Hospitals, data rooms and factories with a standby generator need their load moved to it when the mains fails, and back again when the mains returns, with nobody present. We want an automatic transfer switch panel for this: a floor-standing cabinet for an indoor plant room, dusty and sometimes splashed, at up to 40 °C. It switches all three phases and the neutral, and it needs a position in which both sources are off. It must never join the two sources, whether driven or worked by hand. It watches both supplies and starts the engine. If the drive fails, one person must be able to change over by hand with the door open and the live parts still covered.

All cables come from below. Each phase of each source and of the load has up to four single-core cables with M12 lugs, and each neutral has two. The generator's control cable needs an M20 gland. IEC 60947-6-1 and IEC 61439 apply.

The maker is a switchgear builder with sheet-metal, welding, coating, copper and machine shops, assembly and a test bay. Regular suppliers offer castings, forgings, extrusions, pressings, springs, gears, mouldings in plastic and rubber, printed parts, plating, circuit boards and catalogue components.

| Item | Target or limit |
|---|---|
| Volume | 300 a year |
| Works cost | at most €7,000 |
| Space, over all projections | 900 wide, 950 deep, 2,000 mm high |
| Mass without site cables | aim 180 kg, limit 250 kg |
| Rating | 1250 A, 400 V, 50 Hz; neutral up to half the phase current |
| Fault current | 25 kA short-time, 52 kA peak |
| Changeover, source to source | at most 3 s |
| Hand force | at most 200 N |
| Controls alive without any supply | at least 90 s |
| Protection | IP54 |

## Design

**What the fault current and the closed cabinet demand**

Two cases govern. At 52 kA peak, conductors 80 mm apart push each other with 2e-7 x 52,000² / 0.08 = 6.8 kN per metre, so bars and terminals need firm seats. In normal service the heat must leave a cabinet sealed to IP54. I budget 350 W of loss. Four walls and a roof give about 5.6 m², and at 5 W/m²K that means about 12 K of rise. Fans and filters would add openings to save little, so the cabinet has no vents.

**One switch in two decks**

Two motorised four-pole breakers with an interlock would do the job. I allow about €2,200 for each, so they would take €4,400 of the €7,000 before cabinet, copper and controls. I therefore build one changeover switch from repeated parts.

With 50 mm bars and 30 mm between phases, the pole pitch is 80 mm. Eight poles in a row, with mechanism (85), motor (110) and two 12 mm end covers, would be 859 mm long. A 900 mm cabinet with 54 mm posts has less than 790 mm between them. Two decks of four poles, one behind the other, need 539 mm. The mains deck is at the back and the generator deck in front.

U-shaped bridges join the decks on top, and load bars run from them over the mounting plate and down behind it. Source bars hang from the lower terminals, so all cables can enter from below.

**Contacts that press harder under fault**

Each pole has a rotor with eight copper blades that breaks the circuit at two places. Open, each gap is 17 mm. The blades make about 381 mm², or 3.3 A/mm². They press on three tongues of the terminal from outside, toward the pole's middle, the way their own currents pull them. Springs add to that. Steel plates split and cool each arc, and the gas leaves through slits at top and bottom, not at the front where the operator stands.

**A snap action, and an interlock that is one plate**

The main shaft turns at 64° a second. Geared straight to the rotors, it would move a blade tip at 55 mm radius at only 0.062 m/s, and the contacts would burn. So the motor only carries a sprung crank over dead centre, and a toggle spring of about 1,080 N throws the contacts. I estimate 1.6 m/s at closing.

One cam plate works both cranks. It slides 75.4 mm on a 20 mm rod, driven by a rack. A notch takes one crank over while a straight edge locks the other open; half way, both decks are open. The same plate moves whether motor or hand drives it, so neither can join the sources.

A 24 V gearmotor gives 24 N m at 18 rpm. Through 19 and 32 teeth, at 97.5% a mesh, the main shaft gets 38.4 N m against the estimated 33 N m needed. Limit switches stop the motor. A position is reported only when cams on both drive shafts confirm that the contacts have finished their stroke.

**Working it by hand**

A lever on the front cuts the motor and slides the 8 mm wide idler gear 9 mm back, clear of the main gear. The handle then turns the main shaft alone. Gripped 190 mm from the shaft, it needs 33 / 0.19 = 174 N. A clear screen covers the live parts but leaves hub, lever and stowed handle in reach.

**Staying awake in the dark**

The controls take about 0.3 A at 24 V, or 7.2 W. A 1 kJ capacitor buffer lasts 1,000 / 7.2 = 139 s and has no battery to replace. The engine contact is shut at rest, so the generator starts even with the buffer empty.

**Keeping a light cabinet tight**

Posts, channels and covers are 1.5 mm steel. Foam 4.5 mm thick is squeezed to 3 mm under door and covers. The cover screws are up to 650 mm apart, so 0.8 mm channels inside each cover keep the foam pressed between them. A 20 mm gutter round the door opening leads water past it. Windows in the mounting plate and coring in the rotors save mass.

**Processes for 300 a year**

- Covers, door, rails and plates are laser cut and, where needed, bent, which needs no tools of their own. The posts are rolled from punched strip.
- The eight pole housings come from one compression mould, 2,400 a year, and the 16 rotor halves from another. Glass-filled polyester does not melt beside an arc. It asks for draft and rounded inner corners.
- Both end covers use one mould; the motor's is drilled afterwards. This sharing serves the cost limit.
- Arc plates, 24,000 a year, are blanked. Copper bars are sawn, drilled and, where needed, bent.
- The clutch's lever, fork and bracket are printed in nylon, which needs no moulds.

**Bought parts**

I buy controller, gearmotor, breakers, power supply, buffer, supply relay, microswitches, bearings, lamps, hinges, lock and lifting eyes.

**Order of assembly**

1. Weld the frame with its floor and coat it; fit skids, gland plate, rails and mounting plate.
2. Build the mechanism, stack the poles on it and tighten their rods. Fit the motor unit, run it and set its switches, then close its casing.
3. Hang the switch on its four studs and fit the load bars.
4. Fit and wire the control gear; fit guards, screen and door; wire the door and test. Covers and roof go on last.

**Check against the brief**

- Volume: met; the processes suit 300 a year.
- Works cost: not costed; parts, tools and hours must be summed against the €7,000 before release. The repeated poles, the shared moulds and the untooled sheet parts serve it.
- Space: met. 806 mm over the side screws, 831 mm from rear screws to door handle, 1,744 mm over the eyes.
- Mass: the aim is missed, at an estimated 207 kg. The 250 kg limit is met. Will the buyer accept 207 kg?
- 1250 A: to be tested. Source and load bars carry 2.1 A/mm², the bridges 2.5. The neutral's single load bar, at half the current, has 625 / 300 = 2.1 A/mm².
- Fault current: to be tested, and this is the weakest point. I estimate 0.33 V across an inner contact at the peak, and softened silver melts at 0.37 V.
- Changeover: to be tested. A pinion of 17 teeth would take 180 / (108 x 17 / 32) = 3.1 s, which is too long. With its 19 teeth the half turn takes 180 / (108 x 19 / 32) = 2.8 s. The motor's start and the throw of the contacts come on top and have 0.2 s left, so the changeover must be timed.
- Hand force: estimated 174 N, to be tested.
- Live parts covered while working by hand: not shown. The screen's notches must be tried with a test finger, also with the handle out, and made smaller if it reaches a live part.
- Watching both supplies and starting the engine: the controller is wired for both; to be tested.
- Controls alive: 139 s by energy, to be tested.
- IP54, temperature at 40 °C and the type tests of both IEC standards: to be tested.
- Sources never joined: met in every position of the cam plate, driven or by hand; to be tested with a welded contact.
- Cables: met. Each phase has two source bars, whose bolts take two lugs each, and two load bar ends with two holes each. Each neutral takes two lugs, and the gland plate has an M20 hole.

There are further limits, three of which I do not accept. The source bars have no brace, so the installer must cleat the cables to the rail 285 mm below the bar ends. Over the 0.39 m from terminal bolt to rail, 52 kA pushes each phase with 6.8 x 0.39 = 2.7 kN, and that one M12 bolt holds both its bars. Whether it keeps them from swinging has to be worked out; if not, they need a brace like the load bars'. The switch has no padlock point; the keyed door secures it. That is too little for people working on the load: a padlock must be able to block the main shaft with both decks open. This need is missed. The handle's square socket looks alike in all three positions, so a lock has still to be worked out that fits in the middle one only, holds against the motor and cannot be closed while a contact is welded. If the drive seizes in mid-stroke, the operator must take the load on the handle before moving the lever. A slip would throw the handle back, so the main shaft needs a catch against that, still to be worked out for both directions. The switch is fixed, so servicing it means isolating both sources.

Open points, not yet in the model that follows:

- Padlock point and shaft catch: each holds up the release.
- Source bars: so does the sum for their bolt or a brace.
- Works cost: so does its sum.
- Mass: the buyer's answer does not.

design.py (build123d, millimetres) builds the pieces and their assembly, and ends with product, the parts list, where each made piece names the folder of its shop programs. Its other words: bodies: what moves as one, the first standing still; joins: how the copies of a body hold; joints: a tree, each at 0 in the pose drawn; stops: copies that meet at the end of a range; loops: pins that close a linkage; couples: gears, screws, belts and cables; followers: pushed along until they touch; springs: their two ends; order: each copy with the way it comes from, and how far; show: about six seconds of the product at work; carries: the load of its use; yearly: how many are made in a year; spec: the ratings, loads, sizes and flows of such a product; drives: what moves each axis; tools: tool points with their payload; harnesses: wires and cables with their ends, holds and runs, cut to length. Part 1 of 8:

FILE: design.py
"""Automatic transfer switch panel, 1250 A, 400 V, four poles.

The rear cover faces -y and the door +y. The switch stands in position I:
the rear deck (mains) is shut and the front deck (generator) is open.
"""
from collections import namedtuple
from functools import cache
from math import acos, asin, atan2, copysign, cos, degrees, hypot, pi, radians, sin, sqrt, tan

from build123d import *


UP = (Align.CENTER, Align.CENTER, Align.MIN)
DOWN = (Align.CENTER, Align.CENTER, Align.MAX)
PX, NX, PY, NY, PZ, NZ = (1, 0, 0), (-1, 0, 0), (0, 1, 0), (0, -1, 0), (0, 0, 1), (0, 0, -1)
BOTH = (1, -1)
DRAFT, PIN_DRAFT = 0.5, 0.75
PITCH = {2: 0.4, 3: 0.5, 4: 0.7, 5: 0.8, 6: 1, 8: 1.25, 10: 1.5, 12: 1.75, 20: 1.5, 22: 1.5}
CLEAR = {3: 3.4, 4: 4.5, 5: 5.5, 6: 6.6, 8: 9, 10: 11, 12: 13.5}
WELD_NUT = {5: (10, 3.3, 7, 0.7), 12: (19, 8.6, 14.8, 1.4)}  # DIN 929: the hexagon's flats and height, the centring collar's diameter and height
WELD_HOLE = {size: collar + 0.1 for size, (_, _, collar, _) in WELD_NUT.items()}

# ---- Frame and skids
SHEET = 1.5  # thickness and inner bend radius of frame, covers and rails
FRAME_X, FRAME_Y = 394, 386  # half width and half depth
FRAME_BOTTOM, FRAME_H = 95, 1590
FRAME_TOP, MID = FRAME_BOTTOM + FRAME_H, FRAME_BOTTOM + FRAME_H / 2
OPENING = 340  # half the room between two posts
POST_W, POST_D = FRAME_X - OPENING, FRAME_Y - OPENING
POST_SEAM = 46  # on an inner face, behind the seals
GRID, GRID_ROWS, GRID_HOLE, GRID_CLEAR = 25, 55, 4.5, 6  # cabinet frame pitch; round holes take 5.5 forming screws
GRID_X, GRID_Y = 356, 375  # the posts' two rows of round holes
END_PLATE_T = 4
CHANNEL_H, CHANNEL_W = 90, 30
OPENING_Z = FRAME_H / 2 - CHANNEL_H  # half the room between two channels
EYE_X, EYE_Y, EYE_TURN = 372, 364, 45
SKID_W, SKID_H, SKID_T = 75, FRAME_BOTTOM - SHEET, 3
SKID_X = FRAME_X - SKID_W / 2
FOOT_D, ANCHOR_HOLE = 62, 14
GLAND_W, GLAND_D, GLAND_Y, GLAND_T = 600, 480, -50, 3
RIVET_NUT_HOLE = 9

# ---- Seals, for IP54
SEAL_T, SEAL_GAP, SEAL_W, ROOF_SEAL_T = 4.5, 3, 10, 4  # closed-cell foam, free and squeezed
SEAL_X, SEAL_Z = OPENING + 2 * SHEET, OPENING_Z + 2 * SHEET  # inner edges of the seals of door and covers; all screws lie outside them
GUTTER_H, GUTTER_T = 20, 2
GASKET_T, GASKET_SEAT, GASKET_D, BEZEL_GASKET = 1.5, 1, 28, 142.5  # foam under the door's devices, free and squeezed
O_RING, O_RING_SEAT, EYE_RING = 1.5, 1.2, 15  # ISO 3601 cord, free and squeezed; the ring under an eye bolt

# ---- Covers and roof
COVER_BOTTOM, COVER_H = FRAME_BOTTOM, 1572
REAR_W, REAR_EDGE = 796, 12
SIDE_W, SIDE_HEM = 754, 10
REAR_SCREW_X, SIDE_SCREW_Y, SCREW_ROWS, CENTRE_SCREW = 380, 360, (-650, 0, 650), 730
REAR_FACE, SIDE_FACE = FRAME_Y + SEAL_GAP + SHEET, FRAME_X + SEAL_GAP + SHEET
RIB_T, RIB_H, RIB_FOOT, RIB_LIP = 0.8, 28, 12, 5  # a frame of light channels inside each cover keeps the seal squeezed between the screws
SIDE_RIB_Y, REAR_RIB_X, RIB_Z, CROSS_RIB_L = OPENING - 3, OPENING - 8, OPENING_Z - 3, 630  # as near the seals as posts and rail screws allow
LABEL_SIDE, LABEL_Z = 88, 1186  # the warning label on the rear cover
SIGN_Z, SIGN_T, SIGN_RIVETS, SIGN_CORNER, RIVET_D = 1065, 1, 45, 5, 3.2  # the warning plate on a side cover
ROOF_X, ROOF_Y, ROOF_EDGE, ROOF_GAP = 399, 391, 21, 2.5
ROOF_TOP = FRAME_TOP + ROOF_GAP + SHEET
CAP_SIDE, CAP_H, CAP_T = 45, 14, O_RING_SEAT
SIDE_STUD, STUD_Z = -225, 655  # earth stud, from a side cover's middle
REAR_STUD, ROOF_STUD = -280, (280, -280)

# ---- Door, hinges and rod lock
DOOR_W, DOOR_H, DOOR_D, DOOR_T = 744, 1550, 22, SHEET
DOOR_FACE = FRAME_Y + GUTTER_H + SEAL_GAP + DOOR_T
DOOR_SWING = 185.5  # until its edge meets the hinge leaves
STIFFENER_X, STIFFENER_L, STIFFENER_W, STIFFENER_H, STIFFENER_FLANGE = 225, 1400, 40, 18, 16
HINGE_X, HINGE_Y, HINGE_UP, HINGE_BASE, HINGE_SCREWS, KNUCKLE_T = -385, FRAME_Y + 12, 27, 5, 11, 6
LOCK_X, LOCK_T, LOCK_CRANK, TONGUE_REACH, TONGUE_EDGE, TONGUE_RAMP = 295, 3, 14, 38, 10, 23
LOCK_FLATS = 20  # keep the housing from turning, in the usual quarter-turn cut-out
LOCK_CAM_Y = FRAME_Y - 2  # front of the tongue, behind the striker
LOCK_ROD_Y = LOCK_CAM_Y - LOCK_T - 1.6
LOCK_ROD_W, LOCK_HEAD_W, LOCK_HEAD_L, LOCK_RAMP, LOCK_RAMP_ANGLE = 16, 22, 70, 2, 15
LOCK_GUIDE, LOCK_ROD_L = (OPENING_Z - LOCK_CRANK + past for past in (-15, 25))  # the guide stands close to the channel, where the seal's 250 N bear
ROD_GUIDE_L, ROD_GUIDE_THREAD = DOOR_FACE - DOOR_T - LOCK_ROD_Y + LOCK_T + 0.2, 10
CONTROLLER_Z, CONTROLLER_CUT, CONTROLLER_D = 1470, 138, 45  # IEC 61554 cut-out for a 144 bezel
CONTROLLER_CASE, CLAMP_CATCH = CONTROLLER_CUT - 0.6, 8
SENSING_PLUG, SIGNAL_PLUG, LAMP_PLUG, PLUG_REACH = (4, 7.62), (11, 5.08), (11, 5.08), 62  # poles and pitch; mouths from the controller's middle
LAMP_Z, LAMP_XS, DEVICE_HOLE = 1280, (140, 70, -70, -140), 22.5  # IEC 60947-5-1 holes, the selector's in the middle
BARREL_L, LAMP_POLES, SELECTOR_POLES = 42, (2, 8), (3, 5.6)
DOOR_STUD_X = -280

# ---- Rails, plates and screen
RAIL_H, RAIL_W, RAIL_X = 48, 25, OPENING - SHEET
PLATE_RAIL_ZS = (MID + 2.5 * GRID, MID + 11.5 * GRID)
CABLE_RAIL_Z, CONTROL_RAIL_Z, TAB_SCREW = MID - 14.5 * GRID, MID + 23.5 * GRID, 18
CABLE_RAIL_W, CABLE_RAIL_YS = 15, [TAB_SCREW - k * GRID for k in (1, 6, 11)]  # under generator, mains and load lugs
PLATE_T, PLATE_SCREW_YS = 3, (-175, -225)  # mounting plate
PLATE_WINDOW, PLATE_WINDOW_PITCH, PLATE_WINDOW_AT = 95, 120, (-50, -25)  # four windows behind the switch lighten it
CONTROL_Y, CONTROL_Z, CONTROL_H, CONTROL_T = TAB_SCREW - GRID, 1485, 290, SHEET
SHELF_XS, SHELF_GAP = (-288, 334), 2  # the control plate's lower edge reaches forward to the screen and roofs the live bars
SCREEN_W, SCREEN_BOTTOM, SCREEN_TOP, SCREEN_T = 654, FRAME_BOTTOM + 15, 1345, 4  # it reaches the side guards and the gland plate
BRACKET_ZS, BRACKET_H, BRACKET_T, BRACKET_TIP, SCREEN_BOLT_X = [MID + k * GRID for k in (-25.5, -1.5, 16.5)], 45, 2, 290, 302
GUARD_T, GUARD_SCREW_Y = 1.5, 240  # a side guard shuts the way round each edge of the screen

# ---- Ducts and control gear
DUCT_W, DUCT_H, DUCT_Y, DUCT_SLOTS = 60, 40, 25, (10, 4)  # slots: pitch and width
CROSS_DUCT_W, CROSS_DUCT_H, CROSS_DUCT_UP, CROSS_DUCT_SLOTS = 40, 60, 125, (12.5, 6)
CROSS_DUCT_L, LOWER_DUCT, UPPER_DUCT = 2 * (RAIL_X - DUCT_H + SHEET), CONTROL_Z - CROSS_DUCT_UP, CONTROL_Z + CROSS_DUCT_UP
DUCT_L, DUCT_TOP = 860, LOWER_DUCT + CROSS_DUCT_W / 2
DUCT_Z, DUCT_LID_L = DUCT_TOP - DUCT_L / 2, DUCT_L - CROSS_DUCT_W - 2
DUCT_FRONT = DUCT_Y + DUCT_W / 2 + 3  # shelf and side guard close up to here
DIN_L, DIN_H, DIN_SCREWS = 475, 7.5, (-9 * GRID, 0, 9 * GRID)  # IEC 60715 rail 35 x 7.5
Device = namedtuple("Device", "width height shoulder nose depth mouth screw pitch top bottom")  # depths count from the rail's lips
DEVICES = {
    "Breaker": Device(71.2, 85, 44, 45, 68, 22, 32, 17.8, 4, 4),
    "Auxiliary breaker": Device(35.6, 85, 44, 45, 68, 22, 32, 17.8, 2, 2),
    "Supply relay": Device(53.4, 85, 44, 45, 60, 22, 32, 10, 4, 2),
    "Power supply": Device(40, 125, 105, 96, 113, 94, 55, 7.5, 4, 3),
    "Buffer module": Device(53.4, 125, 105, 96, 113, 94, 55, 7.5, 5, 0),
    **dict.fromkeys(("Rail terminal", "Earth terminal"), Device(6.2, 47.7, 31.5, 33.4, 42, 17, 10, 6.2, 1, 1)),
    "End stop": Device(8, 45, 20, 30, 30, 0, 0, 0, 0, 0)}
BREAKER_PIVOT, BREAKER_SWING = (-6, 64), 70  # a toggle's pivot: height and depth

# ---- Changeover switch. x and z count from its main shaft, depths from the motor's fascia.
SHAFT_X, SWITCH_Y, SWITCH_Z = 97, 125, 1045
SWITCH_H, SWITCH_D, WALL = 200, 273, 4
CORNER_R, FLOOR_R = 2.5, 1.5  # inside the mouldings: between two walls, and at a floor
SHUT_OFF, REBATE = 3.5, (1, 0.3)  # moulds shut at this angle; a casing's on a rebate that starts so long and deep inside each wall's end
FACE, BAND, LABEL_W, LABEL_D = 3, 62, 11, 1  # the casings' front, and its two label channels
NOTCH_L, NOTCH_W, NOTCH_D, NOTCH_PITCH = 6, 1.5, 2.5, 32  # in a pole's channels, for a label's tabs
POLE_W, MECH_W, MOTOR_W, END_W = 80, 85, 110, 12
POLE_XS = [-(MECH_W + POLE_W) / 2 - k * POLE_W for k in range(4)]  # N, L1, L2, L3
MOTOR_END, POLE_END = MECH_W / 2 + MOTOR_W, POLE_XS[-1] - POLE_W / 2
FRONT_DECK, DECK_PITCH = 60, 135
DECKS = (FRONT_DECK + DECK_PITCH, FRONT_DECK)  # depths of the rotor axes: mains, generator
BETWEEN = FRONT_DECK + DECK_PITCH / 2
TIE_OFF, TIE_Z, TIE_THREAD, TIE_GRIP, NUT_WELL, NUT_FLOOR = 40, 90, 15, 14, 15, 7
SPIGOT_D, SPIGOT_H, SPIGOT_PLAY = 11, 2.5, 0.2  # round each tie rod, they centre a pole on the next
SPIGOT_SLIDE = 1.6  # their seats in an end cover are so much longer than wide
TIE_L, FOOT_ROD_L, MOTOR_ROD_L, MOTOR_FOOT_ROD_L = 358, 366, 148, 156  # screwed home in the pillars, each still stands 3 out of its lock nut
TIE_DEPTHS = sorted(d + s * TIE_OFF for d in DECKS for s in BOTH)
BEAM_FROM = 64  # outside this an end cover is solid from one tie rod to the next, and bears the 6 kN of the last terminal at 52 kA peak
WINDOW_W, WINDOW_H, WINDOW_T, SHROUD_W, SHROUD_D = 42, 55, 2, 18, 8
FOOT_T, FOOT_DEPTH, FOOT_BOLT_X, FOOT_BOLT_Z = 3, 280, 22, 60
PLATE_Y, SCREEN_Y = SWITCH_Y - FOOT_DEPTH, SWITCH_Y + 10

# Contacts and arc chutes
POLE_FLOOR = 3
TERMINAL_T, TERMINAL_END, TERMINAL_SENSE = 15, 150, 105
BRIDGE_HOLE, TERMINAL_HOLE, TERMINAL_LUG = 122, 125, 133  # bolts in its slot: of a bridge, of source bars, of a cable lug
# A terminal ends in three tongues. Four pairs of blades press on them toward the pole's middle, as their currents pull them. At 52 kA peak
# an inner contact carries 5 kA under 20 N and an outer one 8 kA under 72 N: 0.33 and 0.28 V on softened silver, which melts at 0.37
TONGUE_W, TONGUE_PITCH = 8, 14
CONTACT_FACES = (TONGUE_W / 2, TONGUE_PITCH + TONGUE_W / 2)
TONGUE_TIP, TONGUE_ROOT, TONGUE_FILLET = 46, 60, 2  # the blades touch 21 degrees before shut, at 1.6 m/s, and part there at 2.2
LEAD_IN, BLADE_FOLLOW = (1, 3), 0.5  # rise and run of a tongue's greased ramps, and how far they lift a blade
KEY_AT, KEY_W, KEY_H = 67, 6, 3  # the terminal's notches; its solid seat from there outward bears 80 MPa at 52 kA peak
TERMINAL_SLOT = TERMINAL_T + 1.5  # at the mouth; the draft leaves 0.37 of play at the seat
BLADE_L, BLADE_W, BLADE_T, BLADE_BOSS, BLADE_GAP = 110, 24, 4, 28, 0.2  # widths are those of a pair, which lies edge to edge
ROTOR_R, ROTOR_W, JOURNAL, ROTOR_FLOAT = 30, 70, 52, 0.3
DOG_L, DOG_W, DOG_H, DRIVE_DOG_T, DRIVE_FLATS = 44, 18, 4.7, 4, 8  # the toggle's 16 N m put 15 MPa on a socket
CELL_W, CELL_L, CELL_FLOOR, CELL_ROWS, CELL_COLUMNS = 8, 11, 16.5, 10.5, 13  # coring of the rotor
RIM_CELL, RIM_CELL_FLOOR, CELL_PIN, CELL_PIN_AT = (21.5, 26), 14.5, 2, 20.5  # its shallow outer rows, and the holes where its ribs cross
CONTACT_SPRING = {"wire": 1.5, "outer": 14, "active_coils": 2, "free_length": 15.5, "fitted_length": TONGUE_PITCH - BLADE_T}  # 73 N, between two pairs
OUTER_SPRING = {"wire": 1.8, "outer": 14, "active_coils": 2, "free_length": 14, "fitted_length": 10}  # 118 N, behind both
CUP_D, CUP_H, CUP_T = 15.8, 9, 0.8  # 12 of creepage from the live parts to the drive dog
GATE_ROOM, GATE_ROOM_L = 0.8, 2  # round a cup's rim in the rotor, where the gate leaves its vestige
CUP_AT = CONTACT_FACES[1] + BLADE_T + OUTER_SPRING["fitted_length"] + CUP_T
ROTOR_SWING, OVERSWING = 48, 7  # two gaps of 17; at both ends a rotor swings on into its buffers, which take 1.3 J each
EAR_R, EAR_T, BUFFER_W, BUFFER_T, BUFFER_RIB, BUTTRESS = 43, 7, 12, 10, 5, 8
ARC_T, ARC_ANGLES, ARC_TAB, CHUTE_PEGS = 1.5, (72, 66, 60, 54, 48), 53, ((65, 69), (65, 51))
CHUTE_PLAY = 0.4  # between an arc chute and the next pole, which has to seat on the housing's rim
CHUTE_FROM, CHUTE_TO = CHUTE_PLAY - POLE_W / 2, POLE_W / 2 - POLE_FLOOR
VENT_XS, VENT_W, VENT_PITCH = (14, 25), 2, 6  # three slits over the pole's own bar, 48 from the next phase
BAFFLE_AT, BAFFLE_L, BAFFLE_T = 85, 27, 2.5  # the arc's gas has to go round it

# Toggle mechanism. Angles count from +y toward +z, for the mains deck when shut.
SIDE_T = 3
MECH_IN = MECH_W / 2 - SIDE_T
CAM_X, CAM_T = -39, 4
INNER_X, CHEEK_XS, CHEEK_T, TOGGLE_X = -34.5, (-31, -3), 12, -11
DRIVE_D, DRIVE_END, PIN_D, CROSS_PIN_D = 16, 12, 8, 5
NEEDLE_D, NEEDLE_PRESS = 22, 0.04  # the crank rolls on the shaft, whose plain journals brake an open rotor with 1 N m until the pin takes it along
PIN_PRESS = 0.02  # the holes for the crank's pins and the trip finger are reamed so much under size
PILLAR_D, PILLAR_END, PILLAR_THREAD, TRUNNION_END, TRUNNION_SEAT = 10, 8, 13, 10, 12
# Dead centre lies 38 degrees from shut and 62 from open. Opening, the crank runs free for 14 degrees past it before it strikes the lever;
# shutting, for 17 before the blades touch. On the tongues the spring gives 12 to 16 N m against a drag of 7.6 (11 at a friction of 0.23).
TOGGLE_R, TOGGLE_ON, CRANK_SWING, ANCHOR = 28, 128, 100, 85
ROLLER_D, ROLLER_R, ROLLER_ON, ROLLER_PUSHED, CAM_PLAY = 14, 22, 35, 11, 0.12  # the cam's finger follows a roller to 14 degrees past dead centre
SNAP_ROOM = 19  # from dead centre a roller flies 18.8 along the slide to open, and 13.8 to shut
LEVER_AT, LEVER_T, LEVER_R, LEVER_HUB, LEVER_EDGES, CROSS_PIN_AT = 15.5, 12, 31, 14, (-46, 64), 100
TOGGLE_PINS = [(TOGGLE_R * cos(radians(a)), ANCHOR - TOGGLE_R * sin(radians(a))) for a in (TOGGLE_ON, TOGGLE_ON - CRANK_SWING)]  # from the trunnion
TOGGLE_SPANS, TOGGLE_LEANS = [hypot(*at) for at in TOGGLE_PINS], [degrees(atan2(*at)) for at in TOGGLE_PINS]  # shut, open
CHEEK_EYE, CHEEK_HUB = 7.5, 14.5
COLLAR_D, COLLAR_T, PILOT_D, PILOT_H, STEM_D = 38, 2.5, 29, 4, 12  # both ends of the strut centre the spring, and one slides in the other
SEAT_NOSE, SEAT_LEGS, SEAT_COLLAR, SEAT_L = 15.6, 5, 8, 32
GUIDE_NOSE, GUIDE_BACK, GUIDE_COLLAR = 20, 8, 7.5
STEM_L, STEM_ROOT, STRUT_SLOT = ANCHOR - DRIVE_D / 2 - 0.5, ANCHOR - TOGGLE_R - PIN_D / 2 - 1, PIN_D + 0.8
TOGGLE_SPRING, OPEN_TOGGLE_SPRING = ({"wire": 5.3, "outer": 40, "active_coils": 4.1, "free_length": 59.5,  # 1080 N at dead centre, 4.2 from solid
                                      "fitted_length": span - SEAT_COLLAR - GUIDE_COLLAR - 2 * COLLAR_T} for span in TOGGLE_SPANS)
GUIDE_X, GUIDE_D, GUIDE_PAD, GUIDE_PAD_W, BLOCK_W, BLOCK_END, BLOCK_THREAD = -15, 20, 92, 40, 50, 46, 15
BALL_BUSH_D, BALL_BUSH_L, BALL_BUSH_AT = 32, 45, 8.5  # rack and roller cock the slide with 3 kN on each bush, so these roll
PAD_W, PAD_L, PAD_T, PAD_DEPTH = 10, 166, 0.4, 30  # backs the cam plate beside the rack
TRIP_D, TRIP_L, TRIP_END, TRIP_SEAT = 12, 55, 10, 14
TRIP_X = CAM_X + CAM_T + BLOCK_W - TRIP_SEAT + 1
BLOCK_SCREWS, RACK_SCREWS = [(a * 20, b * 30) for a in BOTH for b in BOTH], (-40, -20, 0, 20, 40)

# Motor drive
MODULE, MAIN_TEETH, IDLER_TEETH, PINION_TEETH, BACKLASH = 1.5, 32, 40, 19, 0.1
MAIN_R = MODULE * MAIN_TEETH / 2
STEP = MAIN_R * pi / 2  # the cam plate's travel from one position to the next
IDLER_X = MODULE * (MAIN_TEETH + IDLER_TEETH) / 2
MOTOR_X = IDLER_X + MODULE * (IDLER_TEETH + PINION_TEETH) / 2
FRONT_PLATE, GEAR_PLATE, GEAR_PLATE_T, GEAR_PLATE_H = 8, 32, 4, 80
GEAR_DEPTH, GEAR_W, GEAR_L, GEAR_PIN, GEAR_PIN_D, GEAR_BORE = 13.1, 9.5, 17.8, 14, 5, 12
PINION_BACK, PINION_JOURNAL, BUSH_L = GEAR_PLATE - 0.3, 15, 9  # the pinion runs on a journal of its own, shut in between its bush and the gearbox
PINION_W = PINION_BACK - GEAR_DEPTH
MAIN_GEAR, PINION_GEAR = (MAIN_TEETH, GEAR_W, 24, GEAR_L), (PINION_TEETH, PINION_W, PINION_JOURNAL - 0.03, PINION_W + BUSH_L)  # teeth, width, hub, length
PINION_FLAT, PINION_RELIEF = 5.02, 3.2  # its D bore's flat, from the axis; the bore's first part is round
BUSH_SEAT, PINION_SEAT = 14, PINION_JOURNAL + 2  # H7, for the bushes of main shaft and idler, and for the pinion's
RACK_W, RACK_DEPTH, RACK_THREAD, RACK_GAPS = 12, 18.5, 5.5, 21
RACK_L = 2 * (TIE_Z - STEP) - PILLAR_D  # at I and II rack and cam plate meet a front tie pillar, which takes the stalled motor's 2.5 kN
RACK_LINE = -MAIN_R - CAM_X - CAM_T  # pitch line over the rack's back
GEAR_PILLARS = [(x, s * 30) for x in (20, 121) for s in BOTH]
FLANGE_SCREWS = [(26, s * z) for z in (53, 73) for s in BOTH]
MOTOR_PCD = 44
MOTOR_SEAM, CAP_SCREWS = 50, [(80, 32), (80, -32), (140, 20)]  # cap, gears, motor and board come out to the front, after the four flange screws
PRY_W, PRY_H, PRY_D, PRY_PITCH = 11, 1.5, 1.5, 54  # two notches in each front edge of the cap, for lifting it off
BOARD_DEPTH, BOARD_T, BOARD_ARM, BOARD_ARM_W = 46, 1.6, 81, 12
LIMIT_PRESS, LIMIT_SWING, LIMIT_TIP = 9.1, 10.5, (7.2, 14.35)  # a lever's turn as pressed and at most; where its roller is pressed to, 0.4 past switching
LIMIT_DEPTH = BETWEEN + TRIP_D / 2 + LIMIT_TIP[1]
LIMIT_ZS = [k * STEP + LIMIT_TIP[0] for k in (1, 0, -1)]  # positions I, 0, II
FINGER_D, FINGER_L, FINGER_TAPER, FINGER_X = 6, 51, 5, 49.7  # it holds a fourth switch pressed all the way from 0 to I
# A cam on each drive shaft presses a switch only within 4 degrees of shut and of open; no position is reported unless both are pressed.
HOME_CAM_R, HOME_CAM_T, HOME_CAM_HUB, HOME_CAM_SPAN, HOME_PIN_D = 20, 6, 20, ROTOR_SWING + 2 * OVERSWING + 6, 3
HOME_DIP, HOME_DIP_R, DRIVE_TIP = 2.4, 40, 54  # the hollow between the cam's two lands; the drive shaft's end
Limit = namedtuple("Limit", "depth z angle crank")  # a cranked carrier has its screws to one side, where a key passes the gearmotor
LIMIT_PLACES = [*[Limit(LIMIT_DEPTH, z, -90, crank) for z, crank in zip(LIMIT_ZS, (0, -1, 1))],
                Limit(BETWEEN - FINGER_D / 2 - LIMIT_TIP[1], FINGER_L + 1 - LIMIT_TIP[0], 90, 0),
                *[Limit(depth + LIMIT_TIP[0], -HOME_CAM_R - LIMIT_TIP[1], 0, 0) for depth in DECKS]]
CARRIER_L, CARRIER_W, CARRIER_T, CARRIER_SLOTS, CARRIER_SET = 37, 16, 4, 27.5, 1.5  # each switch is set by so much either way
CARRIER_CRANK, CRANK_SLOTS, KEY_HOLE = 25, (-18, -28), 8  # each screw has a key hole in the end cover

# Front of the switch
HUB_D, HUB_H, HUB_BORE, INDEX_D, INDEX_DEPTH, SQUARE = 68, 22, 36, 6, 12, 12
HEAD_D, HEAD_FACE, SOCKET, SOCKET_DEPTH, SOCKET_PILOT = 20, 4 - HUB_H, SQUARE + 0.2, 14, 16
POINTER_R, POINTER_W, POINTER_T, POINTER_HOLE = 12, 9, 4, 3
COVER_SKIN, COVER_RECESS = 3, 80
COVER_SCREWS = [(a * 34.5, b * 88) for a in BOTH for b in BOTH]
LID_X, LID_Z, LID_W, LID_H = 10, -90, 40, 54
LID_MOUTH, LID_PLAY, SNAP_W, SNAP_T, SNAP_BARB = (15, 17), 0.15, 8, 1.1, 0.6  # half the cover's opening, and the lid's two snaps
WIRE_EYE = (-7.5, -4.5, -115, -112.5)  # through lid and cover, for a sealing wire
LEVER_X, LEVER_Z, LEVER_DEPTH, LEVER_SWING = 138, -41, 17, 50
DRUM_R, DRUM_W, PADDLE_L, PADDLE_T = 17, 9, 33, 7  # the mode lever
PLUG_PITCH, PLUG_TOP, PLUG_PINS = 5.08, 113, 90
MOTOR_PADS, LEVER_PADS, BOARD_NOTCH = (MOTOR_X, 45), (140, 25), (0, 55, -19, -3)  # on the motor board; the notch clears a position cam
LIMIT_PLUGS = [(56, STEP), (56, 19), (61, -19), (56, 72), (56, -78), (56, -64), (140, -70)]  # the last is the handle switch's
PLUGS = ((73, 1), (73, -1), (107, -1))  # six-pole terminal blocks: x, top or bottom
BOARD_SCREWS = [(x, s * 35) for x in (66, 108) for s in BOTH] + [(x, s * BOARD_ARM) for x, s in PLUGS]
HANDLE_L, HANDLE_W, HANDLE_T, HANDLE_R, HANDLE_OFF, HANDLE_TILT = 240, 40, 16, 19, 26, -12
HANDLE_BOSS, HANDLE_WALL, HANDLE_RIB, SHANK_L = (HANDLE_W - HANDLE_L) / 2 + 2, 3.5, 2.5, 45
SHANK_HOLE, SHANK_HOLE_AT = 5, 8  # the handle's plastic runs through it
SHANK_LEAD, PLUNGER_D, PLUNGER_BALL, PLUNGER_OUT, PLUNGER_AT, DIMPLE_D = 1.5, 5, 3, 0.9, 6, 2.5  # its sprung ball catches in the socket
JAW_AT, JAW_W, JAW_T, CLIP_T = 30, 20, 4, 4  # the clip holds the handle in two pairs of jaws
CLIP_PEG, CLIP_PEG_H, CLIP_PEGS = 4, 1.5, [(JAW_AT, s * 12) for s in BOTH]  # they keep the handle from sliding out of its clip
STOW_SWITCH_X, STOW_LUG_T, STOW_LUG_H = -LIMIT_TIP[0], 4, 17  # a switch midway between the jaws; with the handle out the motor is cut off

# Clutch. Put down, the mode lever slides the idler along the pinion and out of the main gear, so the handle turns the main shaft alone.
PLATE_BACK = FRONT_PLATE + GEAR_PLATE_T
AXLE_D, AXLE_FLANGE, AXLE_FLANGE_T = 10, 18, 2.5  # the idler's journals and their bushes, which bear 30 MPa in a transfer
IDLER_W, IDLER_DEPTH, IDLER_TIP, IDLER_L, IDLER_SHIFT = 8, PLATE_BACK + AXLE_FLANGE_T + 0.1, FACE + 0.3, 32, 9
FORK_Z, FORK_DEPTH, FORK_REACH, FORK_T, FORK_WEB, FORK_W, FORK_NOSE = -76, IDLER_DEPTH + IDLER_W / 2, 51, 12, 14, 10, 5
SHIFT_PIN_D, SHIFT_PIN_L, SHIFT_PLAY = 4, 20, 0.3
SHIFT_LOOSE = SHIFT_PIN_D + 0.1  # the lever's bearings; a pin's grooves grip in a hole drilled to its own size
SHIFT_CRANK = (-8, FORK_DEPTH - LEVER_DEPTH)  # the lever's pin that swings the fork: height and depth from the pivot
SHIFT_IN, SHIFT_OUT = DRUM_W / 2 + SHIFT_PLAY, DRUM_W / 2 + SHIFT_PLAY + STOW_LUG_T  # the bracket's two walls, from the lever's middle
FORK_XS, SHIFT_LEFT = (IDLER_X - FORK_W / 2, LEVER_X - SHIFT_OUT - SHIFT_PLAY), MECH_W / 2 + 1.5
SHIFT_FOOT_Z, SHIFT_SEAT_Z, SHIFT_FOOT_W, SHIFT_FOOT_T = -88, -66, 10, 8
SHIFT_SCREWS = [(IDLER_X, SHIFT_FOOT_Z), (LEVER_X, SHIFT_FOOT_Z), (LEVER_X, SHIFT_SEAT_Z)]
# Angles on the lever count from the top toward the back. Its flat lets the mode switch go while the idler is still in mesh.
DRUM_FLAT, DRUM_FLAT_AT, DETENT_AT, DETENT_DEPTH, DETENT_GAP, DETENT_BOSS = 14, 40, 125, 1.2, 0.2, 10
DETENT_INSERT = (PLUNGER_D, PLUNGER_D + 1, 8)  # a heat-set insert holds the detent's plunger: thread, outside and length
MODE_SWITCH_AT = (LEVER_Z + DRUM_R + LIMIT_TIP[1], LEVER_DEPTH + LIMIT_TIP[0])  # height and depth

# ---- Copper
BAR_W, BAR_T, BAR_BEND, BAR_EDGE = 50, 6, 8, 2.5  # EN 13601 flat bar with rounded edges
SOURCE_TOP, SOURCE_END, CABLE_HOLE, SENSE_HOLE, CRANK_OFFSET = 104, 232, 215, 159, 35
BRIDGE_T, BRIDGE_BEND, BRIDGE_TOP, BRIDGE_BOLTS = 10, 12, 165, 20
LOAD_FRONT, LOAD_TAP = 85, 250
LOAD_ENDS, LOAD_HOLES, LOAD_CRANK, LOAD_SPREAD = (-200, -120), (20, 60), (8, -28), 65  # two DIN 43673 bar ends a phase, for four cables
INSULATOR_H, INSULATOR_Z, INSULATOR_D, INSULATOR_FLATS, INSULATOR_COLLAR = 50, 80, 38, 41, 16
INSERT_FLATS, INSERT_L, INSERT_THREAD, INSERT_NECK, INSERT_GROOVE = 17, 22, 15.5, 14, (5, 9)
BRACE_W, BRACE_T, BRACE_Z = 40, 10, 35  # takes the 6.8 kN/m between the load bars at 52 kA peak
LOAD_DEPTH = FOOT_DEPTH + PLATE_T + INSULATOR_H
EARTH_Z, EARTH_W, EARTH_T, EARTH_L = MID - 23.5 * GRID, 40, 8, 734
STUD_FOOT, GLAND_STUD = 1, (230, -170)  # flange of a welded earth stud; the pressed stud on the gland plate
EARTH_LUG_XS, EARTH_LEAD_XS = (-80, 0, 80), (-250, -290, 290, -330)
BOND_X, BOND_Z = 200, -100  # the mounting plate's earth lead takes a fault of the switch or the bars
BOND_LUG_T, BOND_LUG_D, BOND_LUG_L = 3, 14, 40  # its lugs: palm, barrel, and length from the hole
CONICAL = {6: (6.4, 14, 1.5), 8: (8.4, 18, 2), 10: (10.5, 23, 2.5), 12: (13, 29, 3)}  # DIN 6796 washers, pressed flat
DISC_T = CONICAL[12][2]

# ---- Wiring
LUG_T, LOOM_AHEAD, LOOM_Z = 0.8, 38, -112  # a loom runs under each deck, ahead of its terminals
MOUNTS_IN, LOAD_MOUNT_IN = (70, 11), 15  # tie mounts, from the open sides of their poles
LOAD_LEAD_Z = 1130  # where the leads from the load bars enter the duct
BRANCH_L, TAP_PITCH = 40, 40  # in a cross duct wires leave the trunk so far before their slot
MOUTH_LEAD = DEVICES["Power supply"].height / 2 + 15  # wires run straight into their mouths from so far off the rail
P_CLIP_D, P_CLIP_W, P_CLIP_T, P_CLIP_ARM = 16, 12, 1.4, 16  # P-clips of the door loom
SERVICE_LOOP = 50  # behind each limit switch, so that the motor unit comes forward to be unplugged
SIDE_LOOP = [(62, 72, 125), (62, 52, 125), (62, 52, 75), (FINGER_X, 45, 75)]  # the same for the side switch, which faces the other way: x, height, depth
LAMP_LOOM_Z, LAMP_TIE_IN = LAMP_Z + 55, 30
STOW_TIE, STOW_HOLE, STOW_HOLE_D = (135, -48), (135, -78), 10  # depth and height of tie mount and hole for the handle switch's leads


# ==== Sketches and features that several pieces share

def polar(radius, angle):
    return radius * cos(radians(angle)), radius * sin(radians(angle))


def row(count, pitch):
    return [(k - (count - 1) / 2) * pitch for k in range(count)]


def oblong(x0, x1, y0, y1, radius=0):
    with BuildSketch() as shape:
        with Locations(((x0 + x1) / 2, (y0 + y1) / 2)):
            Rectangle(abs(x1 - x0), abs(y1 - y0))
        if radius:
            fillet(shape.vertices(), radius)
    return shape.sketch


def disc(diameter, at=(0, 0)):
    with BuildSketch() as shape:
        with Locations(at):
            Circle(diameter / 2)
    return shape.sketch


def folded(path, thickness, radius):
    """Section of a bent sheet: path is its middle line, radius the inner bend radius."""
    with BuildSketch() as section:
        with BuildLine():
            FilletPolyline(*path, radius=radius + thickness / 2)
        trace(line_width=thickness)
    return section.sketch


def prism(sketch, start, end, plane=Plane.XY, draft=0):
    """The sketch drawn out along the plane's normal; with draft it narrows toward end."""
    with BuildPart() as solid:
        for face in sketch.faces():
            face = face if face.normal_at().Z * (end - start) > 0 else -face
            extrude(plane.offset(start) * face, abs(end - start), taper=draft)
    return solid.part


def drafted(sketch, start, end, plane=Plane.XY):
    return prism(sketch, start, end, plane, DRAFT)


def pins(diameter, places, start, end, plane=Plane.XY, draft=0):
    return [prism(disc(diameter, at), start, end, plane, draft) for at in places]


def cut(shapes):
    add(shapes, mode=Mode.SUBTRACT)


def nooks(room):
    """The corners of a square-edged room in which two walls meet, without the tips of its ribs."""
    return [v for v in room.vertices() if sum(room.is_inside(Vector(v) + (a / 10, b / 10)) for a in BOTH for b in BOTH) == 1]


def countersinks(size, places, face, way):
    """Seats for ISO 10642 heads in the face at that height; way is +1 if the metal lies above it."""
    with BuildPart() as cones:
        with Locations(*[Location((*at, face), (0 if way > 0 else 180, 0, 0)) for at in places]):
            Cone(1.12 * size, size / 2, 0.62 * size, align=UP)
            Cylinder(CLEAR[size] / 2, GEAR_PLATE_T, align=UP)
    return cones.part


def channel_section(width, depth, thickness, lip=0):
    """A U with its back's outside on y = 0 and its legs toward +y, with or without returned lips."""
    x, back, tip = (width - thickness) / 2, thickness / 2, depth - thickness / 2
    half = [(x, back), (x, tip), (width / 2 - lip, tip)] if lip else [(x, back), (x, depth)]
    return folded([(-a, b) for a, b in reversed(half)] + half, thickness, thickness)


def pan(width, height, depth):
    """A sheet with four edges bent toward +z, its outside on z = 0."""
    bend = 2 * SHEET
    with BuildPart() as sheet:
        add(prism(channel_section(width, depth, SHEET), bend - height / 2, height / 2 - bend, Plane.XZ))
        add(prism(channel_section(height, depth, SHEET), bend - width / 2, width / 2 - bend, Plane.YZ))
        with GridLocations(width, height, 2, 2):  # corner reliefs
            Box(2 * bend + 2, 2 * bend + 2, depth, align=UP, mode=Mode.SUBTRACT)
    return sheet.part


def gear_outline(teeth):
    """Involute teeth of 20 degrees, one of them on +x."""
    pitch = MODULE * teeth / 2
    base, tip, root = pitch * cos(radians(20)), pitch + MODULE, pitch - 1.25 * MODULE
    involute = lambda r: tan(acos(base / r)) - acos(base / r)
    half = lambda r: degrees((pi * MODULE / 2 - BACKLASH) / (2 * pitch) + involute(pitch) - involute(r))
    first = max(base, root + 0.3)
    radii = [first + (tip - first) * k / 4 for k in range(5)]
    with BuildSketch() as wheel:
        with BuildLine():
            for k in range(teeth):
                at, step = 360 * k / teeth, 360 / teeth
                for side in BOTH:
                    Line(polar(root, at + side * half(first)), polar(first, at + side * half(first)))
                    Spline(*[polar(r, at + side * half(r)) for r in radii])
                ThreePointArc(polar(tip, at - half(tip)), polar(tip, at), polar(tip, at + half(tip)))
                ThreePointArc(polar(root, at + half(first)), polar(root, at + step / 2), polar(root, at + step - half(first)))
        make_face()
    return wheel.sketch


def arc_slot(radius, start, end, pin, play):
    """A curved slot with play at its sides, whose ends meet the pin at these two angles."""
    short = degrees(play / radius)
    with BuildSketch() as slot:
        with BuildLine(mode=Mode.PRIVATE):
            arc = CenterArc((0, 0), radius, start + short, end - start - 2 * short)
        SlotArc(arc, pin + 2 * play)
    return slot.sketch


def cover_holes(side):
    return [(s * side, z) for s in BOTH for z in SCREW_ROWS] + [(0, s * CENTRE_SCREW) for s in BOTH]


def carrier_slots(crank):
    return [(crank * CARRIER_CRANK, y) for y in CRANK_SLOTS] if crank else [(x, 0) for x in row(2, CARRIER_SLOTS)]


def switch_slots(at, angle=0):
    """For the two screws of a microswitch that is set on a lug."""
    with BuildSketch() as slots:
        with Locations(Location(at, angle)), GridLocations(LIMIT_PITCH, 0, 2, 1):
            SlotCenterToCenter(2 * CARRIER_SET, 2.4, rotation=90)
    return slots.sketch


GLAND_SCREWS = [(a * (GLAND_W / 2 - 12), b * (GLAND_D / 2 - 12)) for a in (1, 0, -1) for b in (1, 0, -1) if a or b]
CONTROL_GLAND, GLAND_H = (-220, 100), 26
HINGE_HOLES = [(z + HINGE_UP + s * HINGE_SCREWS, DOOR_FACE - HINGE_Y) for z in SCREW_ROWS for s in BOTH]
EARTH_STUDS = [(-GRID_X, 0), (GRID_X, 0)]
CHEEK_EYES = [polar(ROLLER_R, ROLLER_ON), polar(TOGGLE_R, TOGGLE_ON)]
CHEEK_HOLES = [(NEEDLE_D - NEEDLE_PRESS, (0, 0))] + [(PIN_D - PIN_PRESS, at) for at in CHEEK_EYES]
RACK_HOLES = [(BETWEEN - RACK_DEPTH, y) for y in RACK_SCREWS]
LOCK_PINS = [(s * LOCK_CRANK, s * LOCK_CRANK) for s in BOTH]
CORNERS = [(a * EYE_X, b * EYE_Y) for b in (-1, 1) for a in (-1, 1)]
TIE_HOLES = [(-depth, s * TIE_Z) for depth in TIE_DEPTHS for s in BOTH]
SUNK_TIES, FOOT_TIES = TIE_HOLES[:-2], TIE_HOLES[-2:]
POLE_TIES = [(a * TIE_OFF, b * TIE_Z) for a in BOTH for b in BOTH]
MOTOR_TIES, SIDE_SCREWS = TIE_HOLES[2:4], TIE_HOLES[:2] + TIE_HOLES[4:6]  # no rod passes in front of the motor unit
PILLARS = [(-17, -14), (33, 72), (0, -50)]
CLIP_SCREWS = [(-BETWEEN + polar(s * JAW_AT, HANDLE_TILT)[0], polar(s * JAW_AT, HANDLE_TILT)[1]) for s in BOTH]
FOOT_XS = (SHAFT_X + MOTOR_END + END_W + FOOT_BOLT_X, SHAFT_X + POLE_END - END_W - FOOT_BOLT_X)
ROTOR_SCREWS = [(s * 1.5 * CELL_ROWS, s * (ROTOR_W / 2 - 5)) for s in BOTH]
CARRIER_SCREWS = [tuple(Vector(slot).rotate(Axis.Z, at.angle) + (-at.depth, at.z))[:2] for at in LIMIT_PLACES for slot in carrier_slots(at.crank)]
MOTOR_SCREWS = [(MOTOR_X + polar(MOTOR_PCD / 2, a)[0], polar(MOTOR_PCD / 2, a)[1]) for a in (45, 135, 225, 315)]
PLATE_SCREW_ZS = (PLATE_RAIL_ZS[0] - GRID / 2, PLATE_RAIL_ZS[1] + GRID / 2)
DETENT = Plane((LEVER_X, LEVER_Z, LEVER_DEPTH), PX, (0, *polar(1, DETENT_AT))).offset(DRUM_R + DETENT_GAP)  # at the plunger's nose, facing its tail


def on_decks(places):
    """Places of the mains deck, and the same turned half round for the generator deck, on a side plate."""
    return [(s * a - depth, s * b) for depth, s in zip(DECKS, BOTH) for a, b in places]


# ==== Cabinet

def make_post():
    """Punched strip, rolled to a closed section; the origin is its inner corner at half height."""
    t, half = SHEET / 2, FRAME_H / 2 - END_PLATE_T
    path = [(POST_SEAM - 0.2, t), (t, t), (t, POST_D - t), (POST_W - t, POST_D - t), (POST_W - t, t), (POST_SEAM + 0.2, t)]
    with BuildPart() as post:
        extrude(folded(path, SHEET, SHEET), half, both=True)
        for plane, slot_at, slot_w, hole_at in ((Plane.XZ, 33, 15, GRID_X), (Plane.YZ, 17, 12, GRID_Y)):
            with BuildSketch(plane):
                with GridLocations(0, GRID, 1, GRID_ROWS):
                    with Locations((slot_at, 0)):
                        Rectangle(slot_w, 9)
                    with Locations((hole_at - OPENING, 0)):
                        Circle(GRID_HOLE / 2)
            extrude(amount=2 * SHEET, both=True, mode=Mode.SUBTRACT)
        cut(pins(RIVET_NUT_HOLE, [(REAR_SCREW_X - OPENING, z) for z in SCREW_ROWS], -POST_D, 2 * SHEET - POST_D, Plane.XZ)
            + pins(RIVET_NUT_HOLE, [(SIDE_SCREW_Y - OPENING, z) for z in SCREW_ROWS], POST_W, POST_W - 2 * SHEET, Plane.YZ))
    return post.part


def make_post_plate():
    with BuildPart() as plate:
        extrude(oblong(0, POST_W, 0, POST_D, 2 * SHEET), END_PLATE_T / 2, both=True)
        with Locations((EYE_X - OPENING, EYE_Y - OPENING)):
            Hole(WELD_HOLE[12] / 2)
    return plate.part


def make_frame_channel():
    """Runs along x with its web's outside on z = 0; the leg at +y borders the opening and takes a lock rod."""
    with BuildPart() as channel:
        add(prism(channel_section(CHANNEL_H, CHANNEL_W, SHEET), -OPENING, OPENING, Plane.YZ))
        cut(pins(RIVET_NUT_HOLE, [(0, (FRAME_H - CHANNEL_H) / 2 - CENTRE_SCREW)], 0, SHEET))
        near, reach = FRAME_Y - LOCK_ROD_Y - 0.1, LOCK_CRANK + LOCK_HEAD_W / 2 + 2
        cut([prism(oblong(s * LOCK_X - reach, s * LOCK_X + reach, near, near + 6, 1), 0, -CHANNEL_H, Plane.XZ) for s in BOTH])
    return channel.part


def gutter(half):
    """Mitred angle along x, its heel on that axis. It stands round the door's opening and leads water past it; the door's seal bears on its lip."""
    with BuildPart() as angle:
        with BuildSketch(Plane.YZ):
            add([oblong(0, SEAL_W, 0, GUTTER_T), oblong(0, GUTTER_T, 0, GUTTER_H)])
        extrude(amount=half + SEAL_W, both=True)
        with BuildSketch():
            Polygon((-half, 0), (half, 0), (half + SEAL_W, SEAL_W), (-half - SEAL_W, SEAL_W), align=None)
        extrude(amount=GUTTER_H, mode=Mode.INTERSECT)
    return angle.part


def make_side_gutter():
    return gutter(SEAL_Z)


def make_cross_gutter():
    return gutter(SEAL_X)


def make_floor():
    with BuildPart() as floor:
        extrude(oblong(-FRAME_X, FRAME_X, -FRAME_Y, FRAME_Y, 2 * SHEET), SHEET)
        cut(prism(oblong(40 - GLAND_W / 2, GLAND_W / 2 - 40, GLAND_Y - GLAND_D / 2 + 40, GLAND_Y + GLAND_D / 2 - 40, 10), 0, SHEET))
        cut(pins(CLEAR[12], CORNERS, 0, SHEET) + pins(RIVET_NUT_HOLE, [(x, y + GLAND_Y) for x, y in GLAND_SCREWS], 0, SHEET))
    return floor.part


def make_gland_plate():  # the fitter drills it for the site's power cables
    with BuildPart() as plate:
        extrude(oblong(-GLAND_W / 2, GLAND_W / 2, -GLAND_D / 2, GLAND_D / 2, 5), GLAND_T)
        cut(pins(CLEAR[6], GLAND_SCREWS, 0, GLAND_T) + pins(6, [GLAND_STUD], 0, GLAND_T))
        cut(pins(20.3, [CONTROL_GLAND], 0, GLAND_T))  # gland hole M20
    return plate.part


def make_skid():
    """Top and outer wall, along y; the top's outside lies on z = 0."""
    t = SKID_T / 2
    with BuildPart() as skid:
        add(prism(folded([(-SKID_W / 2, t), (SKID_W / 2 - t, t), (SKID_W / 2 - t, SKID_H)], SKID_T, SKID_T), -FRAME_Y, FRAME_Y, Plane.XZ))
        with Locations((EYE_X - SKID_X, 0)), GridLocations(0, 2 * EYE_Y, 1, 2):
            Hole(CLEAR[12] / 2)
    return skid.part


def make_skid_wall():  # welded in, as the channel is too deep for the brake
    with BuildPart() as wall:
        Box(SKID_H - SKID_T, 2 * FRAME_Y, SKID_T, align=UP)
    return wall.part


def make_anchor_foot():
    """Floor and back wall of the pocket at a skid's end."""
    t, half = SKID_T / 2, SKID_W / 2 - SKID_T
    with BuildPart() as foot:
        add(prism(folded([(0, t), (FOOT_D - t, t), (FOOT_D - t, SKID_H - 2 * SKID_T)], SKID_T, SKID_T), -half, half, Plane.YZ))
        with BuildSketch():
            with Locations((0, 16)):
                SlotOverall(44, 12)
            with Locations((-15, 38), (15, 38)):
                Circle(ANCHOR_HOLE / 2)
        extrude(amount=SKID_T, mode=Mode.SUBTRACT)
    return foot.part


def make_rear_cover():
    """Outside on z = 0, y upward from the frame's middle."""
    with BuildPart() as cover:
        add(prism(channel_section(REAR_W, REAR_EDGE, SHEET), MID - COVER_BOTTOM, MID - COVER_BOTTOM - COVER_H, Plane.XZ))
        cut(pins(7, cover_holes(REAR_SCREW_X), 0, SHEET))
    return cover.part


def make_side_cover():
    """Its open hems lie on the posts and limit the seal's squeeze."""
    outer = (SEAL_GAP + SHEET) / 2
    with BuildPart() as cover:
        with BuildSketch(Plane.XZ.offset(MID - COVER_BOTTOM)):
            with Locations((0, outer)):
                SlotOverall(SIDE_W, 2 * outer)
                SlotOverall(SIDE_W - 2 * SHEET, 2 * (outer - SHEET), mode=Mode.SUBTRACT)
                Rectangle(SIDE_W - 2 * SIDE_HEM, outer, align=(Align.CENTER, Align.MIN), mode=Mode.SUBTRACT)
        extrude(amount=-COVER_H)
        cut(pins(7, cover_holes(SIDE_SCREW_Y), 0, SHEET))
        with Locations((0, SIGN_Z - MID)), PolarLocations(SIGN_RIVETS, 3, 90):
            Hole((RIVET_D + 0.1) / 2)
    return cover.part


def cover_stiffener(length):
    """A channel along x, its web's outside on y = 0; the wider leg, on z = 0, is spot welded to the cover."""
    t = RIB_T / 2
    with BuildPart() as stiffener:
        add(prism(folded([(-RIB_FOOT, t), (-t, t), (-t, RIB_H - t), (-RIB_LIP, RIB_H - t)], RIB_T, RIB_T), -length / 2, length / 2, Plane.YZ))
    return stiffener.part


def make_upright_stiffener():
    return cover_stiffener(2 * RIB_Z)

def make_cross_stiffener():
    return cover_stiffener(CROSS_RIB_L)


def make_warning_label():
    with BuildPart() as label:
        with BuildSketch():
            RegularPolygon(LABEL_SIDE / 3 ** 0.5 + 1, 3, rotation=90)
            fillet(vertices(), 1)
        extrude(amount=SIGN_T / 2)
    return label.part


def make_warning_plate():
    with BuildPart() as plate:
        with BuildSketch():
            RegularPolygon(SIGN_RIVETS + 2 * SIGN_CORNER, 3, rotation=90)
            fillet(vertices(), SIGN_CORNER)
            with PolarLocations(SIGN_RIVETS, 3, 90):
                Circle((RIVET_D + 0.1) / 2, mode=Mode.SUBTRACT)
        extrude(amount=SIGN_T)
    return plate.part


def make_roof():
    with BuildPart() as roof:
        add(pan(2 * ROOF_X, 2 * ROOF_Y, ROOF_EDGE))
        cut(pins(CLEAR[12], CORNERS, 0, SHEET))
    return roof.part


def cap_room():
    """The roof's corner, as the cap's inside follows it."""
    with BuildPart() as room:
        add(drafted(oblong(-2 * CAP_SIDE, 0.15, -2 * CAP_SIDE, 0.15), -CAP_H, 0))
        fillet([e for e in room.edges() if e.center().Z > 1 - CAP_H], 2.5)
    return room.part


def cap_block():
    """The skirts' free ends lean, so that the mould shuts on them."""
    with BuildPart() as block:
        add(drafted(oblong(-2 * CAP_SIDE, CAP_T, -2 * CAP_SIDE, CAP_T), CAP_T - CAP_H, CAP_T))
        add(prism(oblong(CAP_T - CAP_SIDE, CAP_SIDE, CAP_T - CAP_SIDE, CAP_SIDE), CAP_T - CAP_H, CAP_T, draft=SHUT_OFF), mode=Mode.INTERSECT)
    return block.part


def make_roof_cap():
    """Closes a corner of the roof; the origin is that corner, on the roof's top."""
    with BuildPart() as cap:
        add(cap_block())
        fillet([e for e in cap.edges() if e.center().Z > 3 - CAP_H and min(e.center().X, e.center().Y) > 3 - CAP_SIDE], 3.5)
        cut(cap_room())
        cut(pins(EYE_RING + 3 * O_RING, [(EYE_X - ROOF_X, EYE_Y - ROOF_Y)], 0, CAP_T))  # room for the eye bolt's O-ring
    return cap.part


def seal(half_w, half_h, width=SEAL_W, thickness=SEAL_T):
    """A frame of foam with these outer edges; z = 0 is the middle of the gap that it fills."""
    with BuildPart() as foam:
        with BuildSketch():
            RectangleRounded(2 * half_w, 2 * half_h, width + 2)
            RectangleRounded(2 * (half_w - width), 2 * (half_h - width), 2, mode=Mode.SUBTRACT)
        extrude(amount=thickness / 2, both=True)
    return foam.part


def seal_strip(length):
    with BuildPart() as foam:
        Box(length, SEAL_W, SEAL_T, align=(Align.CENTER, Align.MIN, Align.CENTER))
    return foam.part


def make_upright_seal():  # for the door and the three covers, butted tight under the cross seals
    return seal_strip(2 * SEAL_Z)


def make_cross_seal():
    return seal_strip(2 * (SEAL_X + SEAL_W))


def make_roof_seal():
    return seal(FRAME_X - 2 * SHEET, FRAME_Y - 2 * SHEET, 7, ROOF_SEAL_T)


def make_gland_seal():
    return seal(GLAND_W / 2 - 22, GLAND_D / 2 - 22)


def make_door():
    """Outside on z = 0, x and y as the cabinet's x and z. Corners and hinge holes lie outside the seal."""
    bend = 2 * DOOR_T
    with BuildPart() as door:
        add(pan(DOOR_W, DOOR_H, DOOR_D))
        with BuildSketch(Plane.XY.offset(bend + 1)):  # the edges meet corner to corner, and are welded there
            Rectangle(DOOR_W, DOOR_H)
            Rectangle(DOOR_W - bend, DOOR_H - bend, mode=Mode.SUBTRACT)
            with GridLocations(DOOR_W, DOOR_H, 2, 2):
                Rectangle(bend + 0.4, bend + 0.4, mode=Mode.SUBTRACT)
        extrude(amount=DOOR_D - bend - 1)
        with BuildSketch():
            with Locations((LOCK_X, 0)):
                Circle(DEVICE_HOLE / 2)
                Rectangle(LOCK_FLATS + 0.3, DEVICE_HOLE, mode=Mode.INTERSECT)
            with Locations((0, CONTROLLER_Z - MID)):
                Rectangle(CONTROLLER_CUT, CONTROLLER_CUT)
            with Locations(*[(x, LAMP_Z - MID) for x in (0, *LAMP_XS)]):
                Circle(DEVICE_HOLE / 2)
            add(oblong(-1.6, 1.6, LAMP_Z - MID, LAMP_Z - MID + 13))  # the selector's key
        extrude(amount=DOOR_T, mode=Mode.SUBTRACT)
        cut(pins(CLEAR[5], HINGE_HOLES, -DOOR_W / 2, DOOR_T - DOOR_W / 2, Plane.YZ))  # drilled after bending
    return door.part


def make_door_stiffener():
    """A hat along y, the outside of its crown on z = 0; the flanges are spot welded to the door."""
    wall, crown, flange = (STIFFENER_W - SHEET) / 2, SHEET / 2, STIFFENER_H - SHEET / 2
    half = [(wall, crown), (wall, flange), (STIFFENER_W / 2 + STIFFENER_FLANGE, flange)]
    with BuildPart() as stiffener:
        add(prism(folded([(-x, z) for x, z in reversed(half)] + half, SHEET, SHEET), -STIFFENER_L / 2, STIFFENER_L / 2, Plane.XZ))
        with GridLocations(0, GRID, 1, STIFFENER_L // GRID - 1):
            Hole(GRID_HOLE / 2)
    return stiffener.part


def make_lock_cam():
    with BuildPart() as cam:
        with BuildSketch():
            SlotCenterPoint((0, 0), (LOCK_CRANK, LOCK_CRANK), 16)
            add(oblong(-TONGUE_EDGE, TONGUE_REACH, -TONGUE_EDGE, TONGUE_EDGE, 6))
            Rectangle(8.1, 8.1, mode=Mode.SUBTRACT)
            with Locations(*LOCK_PINS):
                Circle(2.5, mode=Mode.SUBTRACT)
        extrude(amount=LOCK_T)
        with BuildSketch(Plane.YZ.offset(TONGUE_RAMP)):  # the tongue's leading edge rides up behind the striker
            Polygon((TONGUE_EDGE - LOCK_RAMP / tan(radians(LOCK_RAMP_ANGLE)), 0), (TONGUE_EDGE, 0), (TONGUE_EDGE, LOCK_RAMP), align=None)
        extrude(amount=TONGUE_REACH, mode=Mode.SUBTRACT)
    return cam.part


def make_lock_rod():
    with BuildPart() as rod:
        with BuildSketch():
            add(oblong(-LOCK_ROD_W / 2, LOCK_ROD_W / 2, -9, LOCK_GUIDE, 6))
            add(oblong(-LOCK_HEAD_W / 2, LOCK_HEAD_W / 2, LOCK_ROD_L - LOCK_HEAD_L, LOCK_ROD_L, 6))
            Circle(3.65, mode=Mode.SUBTRACT)
            with Locations((0, LOCK_GUIDE + LOCK_CRANK)):
                SlotCenterToCenter(2 * LOCK_CRANK + 2, 8.3, rotation=90, mode=Mode.SUBTRACT)
        extrude(amount=LOCK_T)
        with BuildSketch(Plane.YZ):  # the ramp draws the door onto its seal
            Polygon((LOCK_ROD_L - LOCK_RAMP / tan(radians(LOCK_RAMP_ANGLE)), 0), (LOCK_ROD_L, 0), (LOCK_ROD_L, LOCK_RAMP), align=None)
        extrude(amount=LOCK_ROD_W, both=True, mode=Mode.SUBTRACT)
    return rod.part


def make_rod_guide():
    with BuildPart() as guide:
        Cylinder(12.5, 2, align=UP)  # welding foot
        Cylinder(7, ROD_GUIDE_L - LOCK_T - 0.3, align=UP)
        Cylinder(4, ROD_GUIDE_L, align=UP)
        with Locations((0, 0, ROD_GUIDE_L)):
            Hole(2, ROD_GUIDE_THREAD)
    return guide.part


def make_striker():
    """The origin is the front inner corner of the post, at the lock's height."""
    with BuildPart() as striker:
        add(prism(folded([(-18, -1), (-1, -1), (-1, -22)], 2, 2), -10, GRID + 10))
        cut(pins(6, [(GRID_Y - FRAME_Y, z) for z in (0, GRID)], -2, 0, Plane.YZ))
    return striker.part
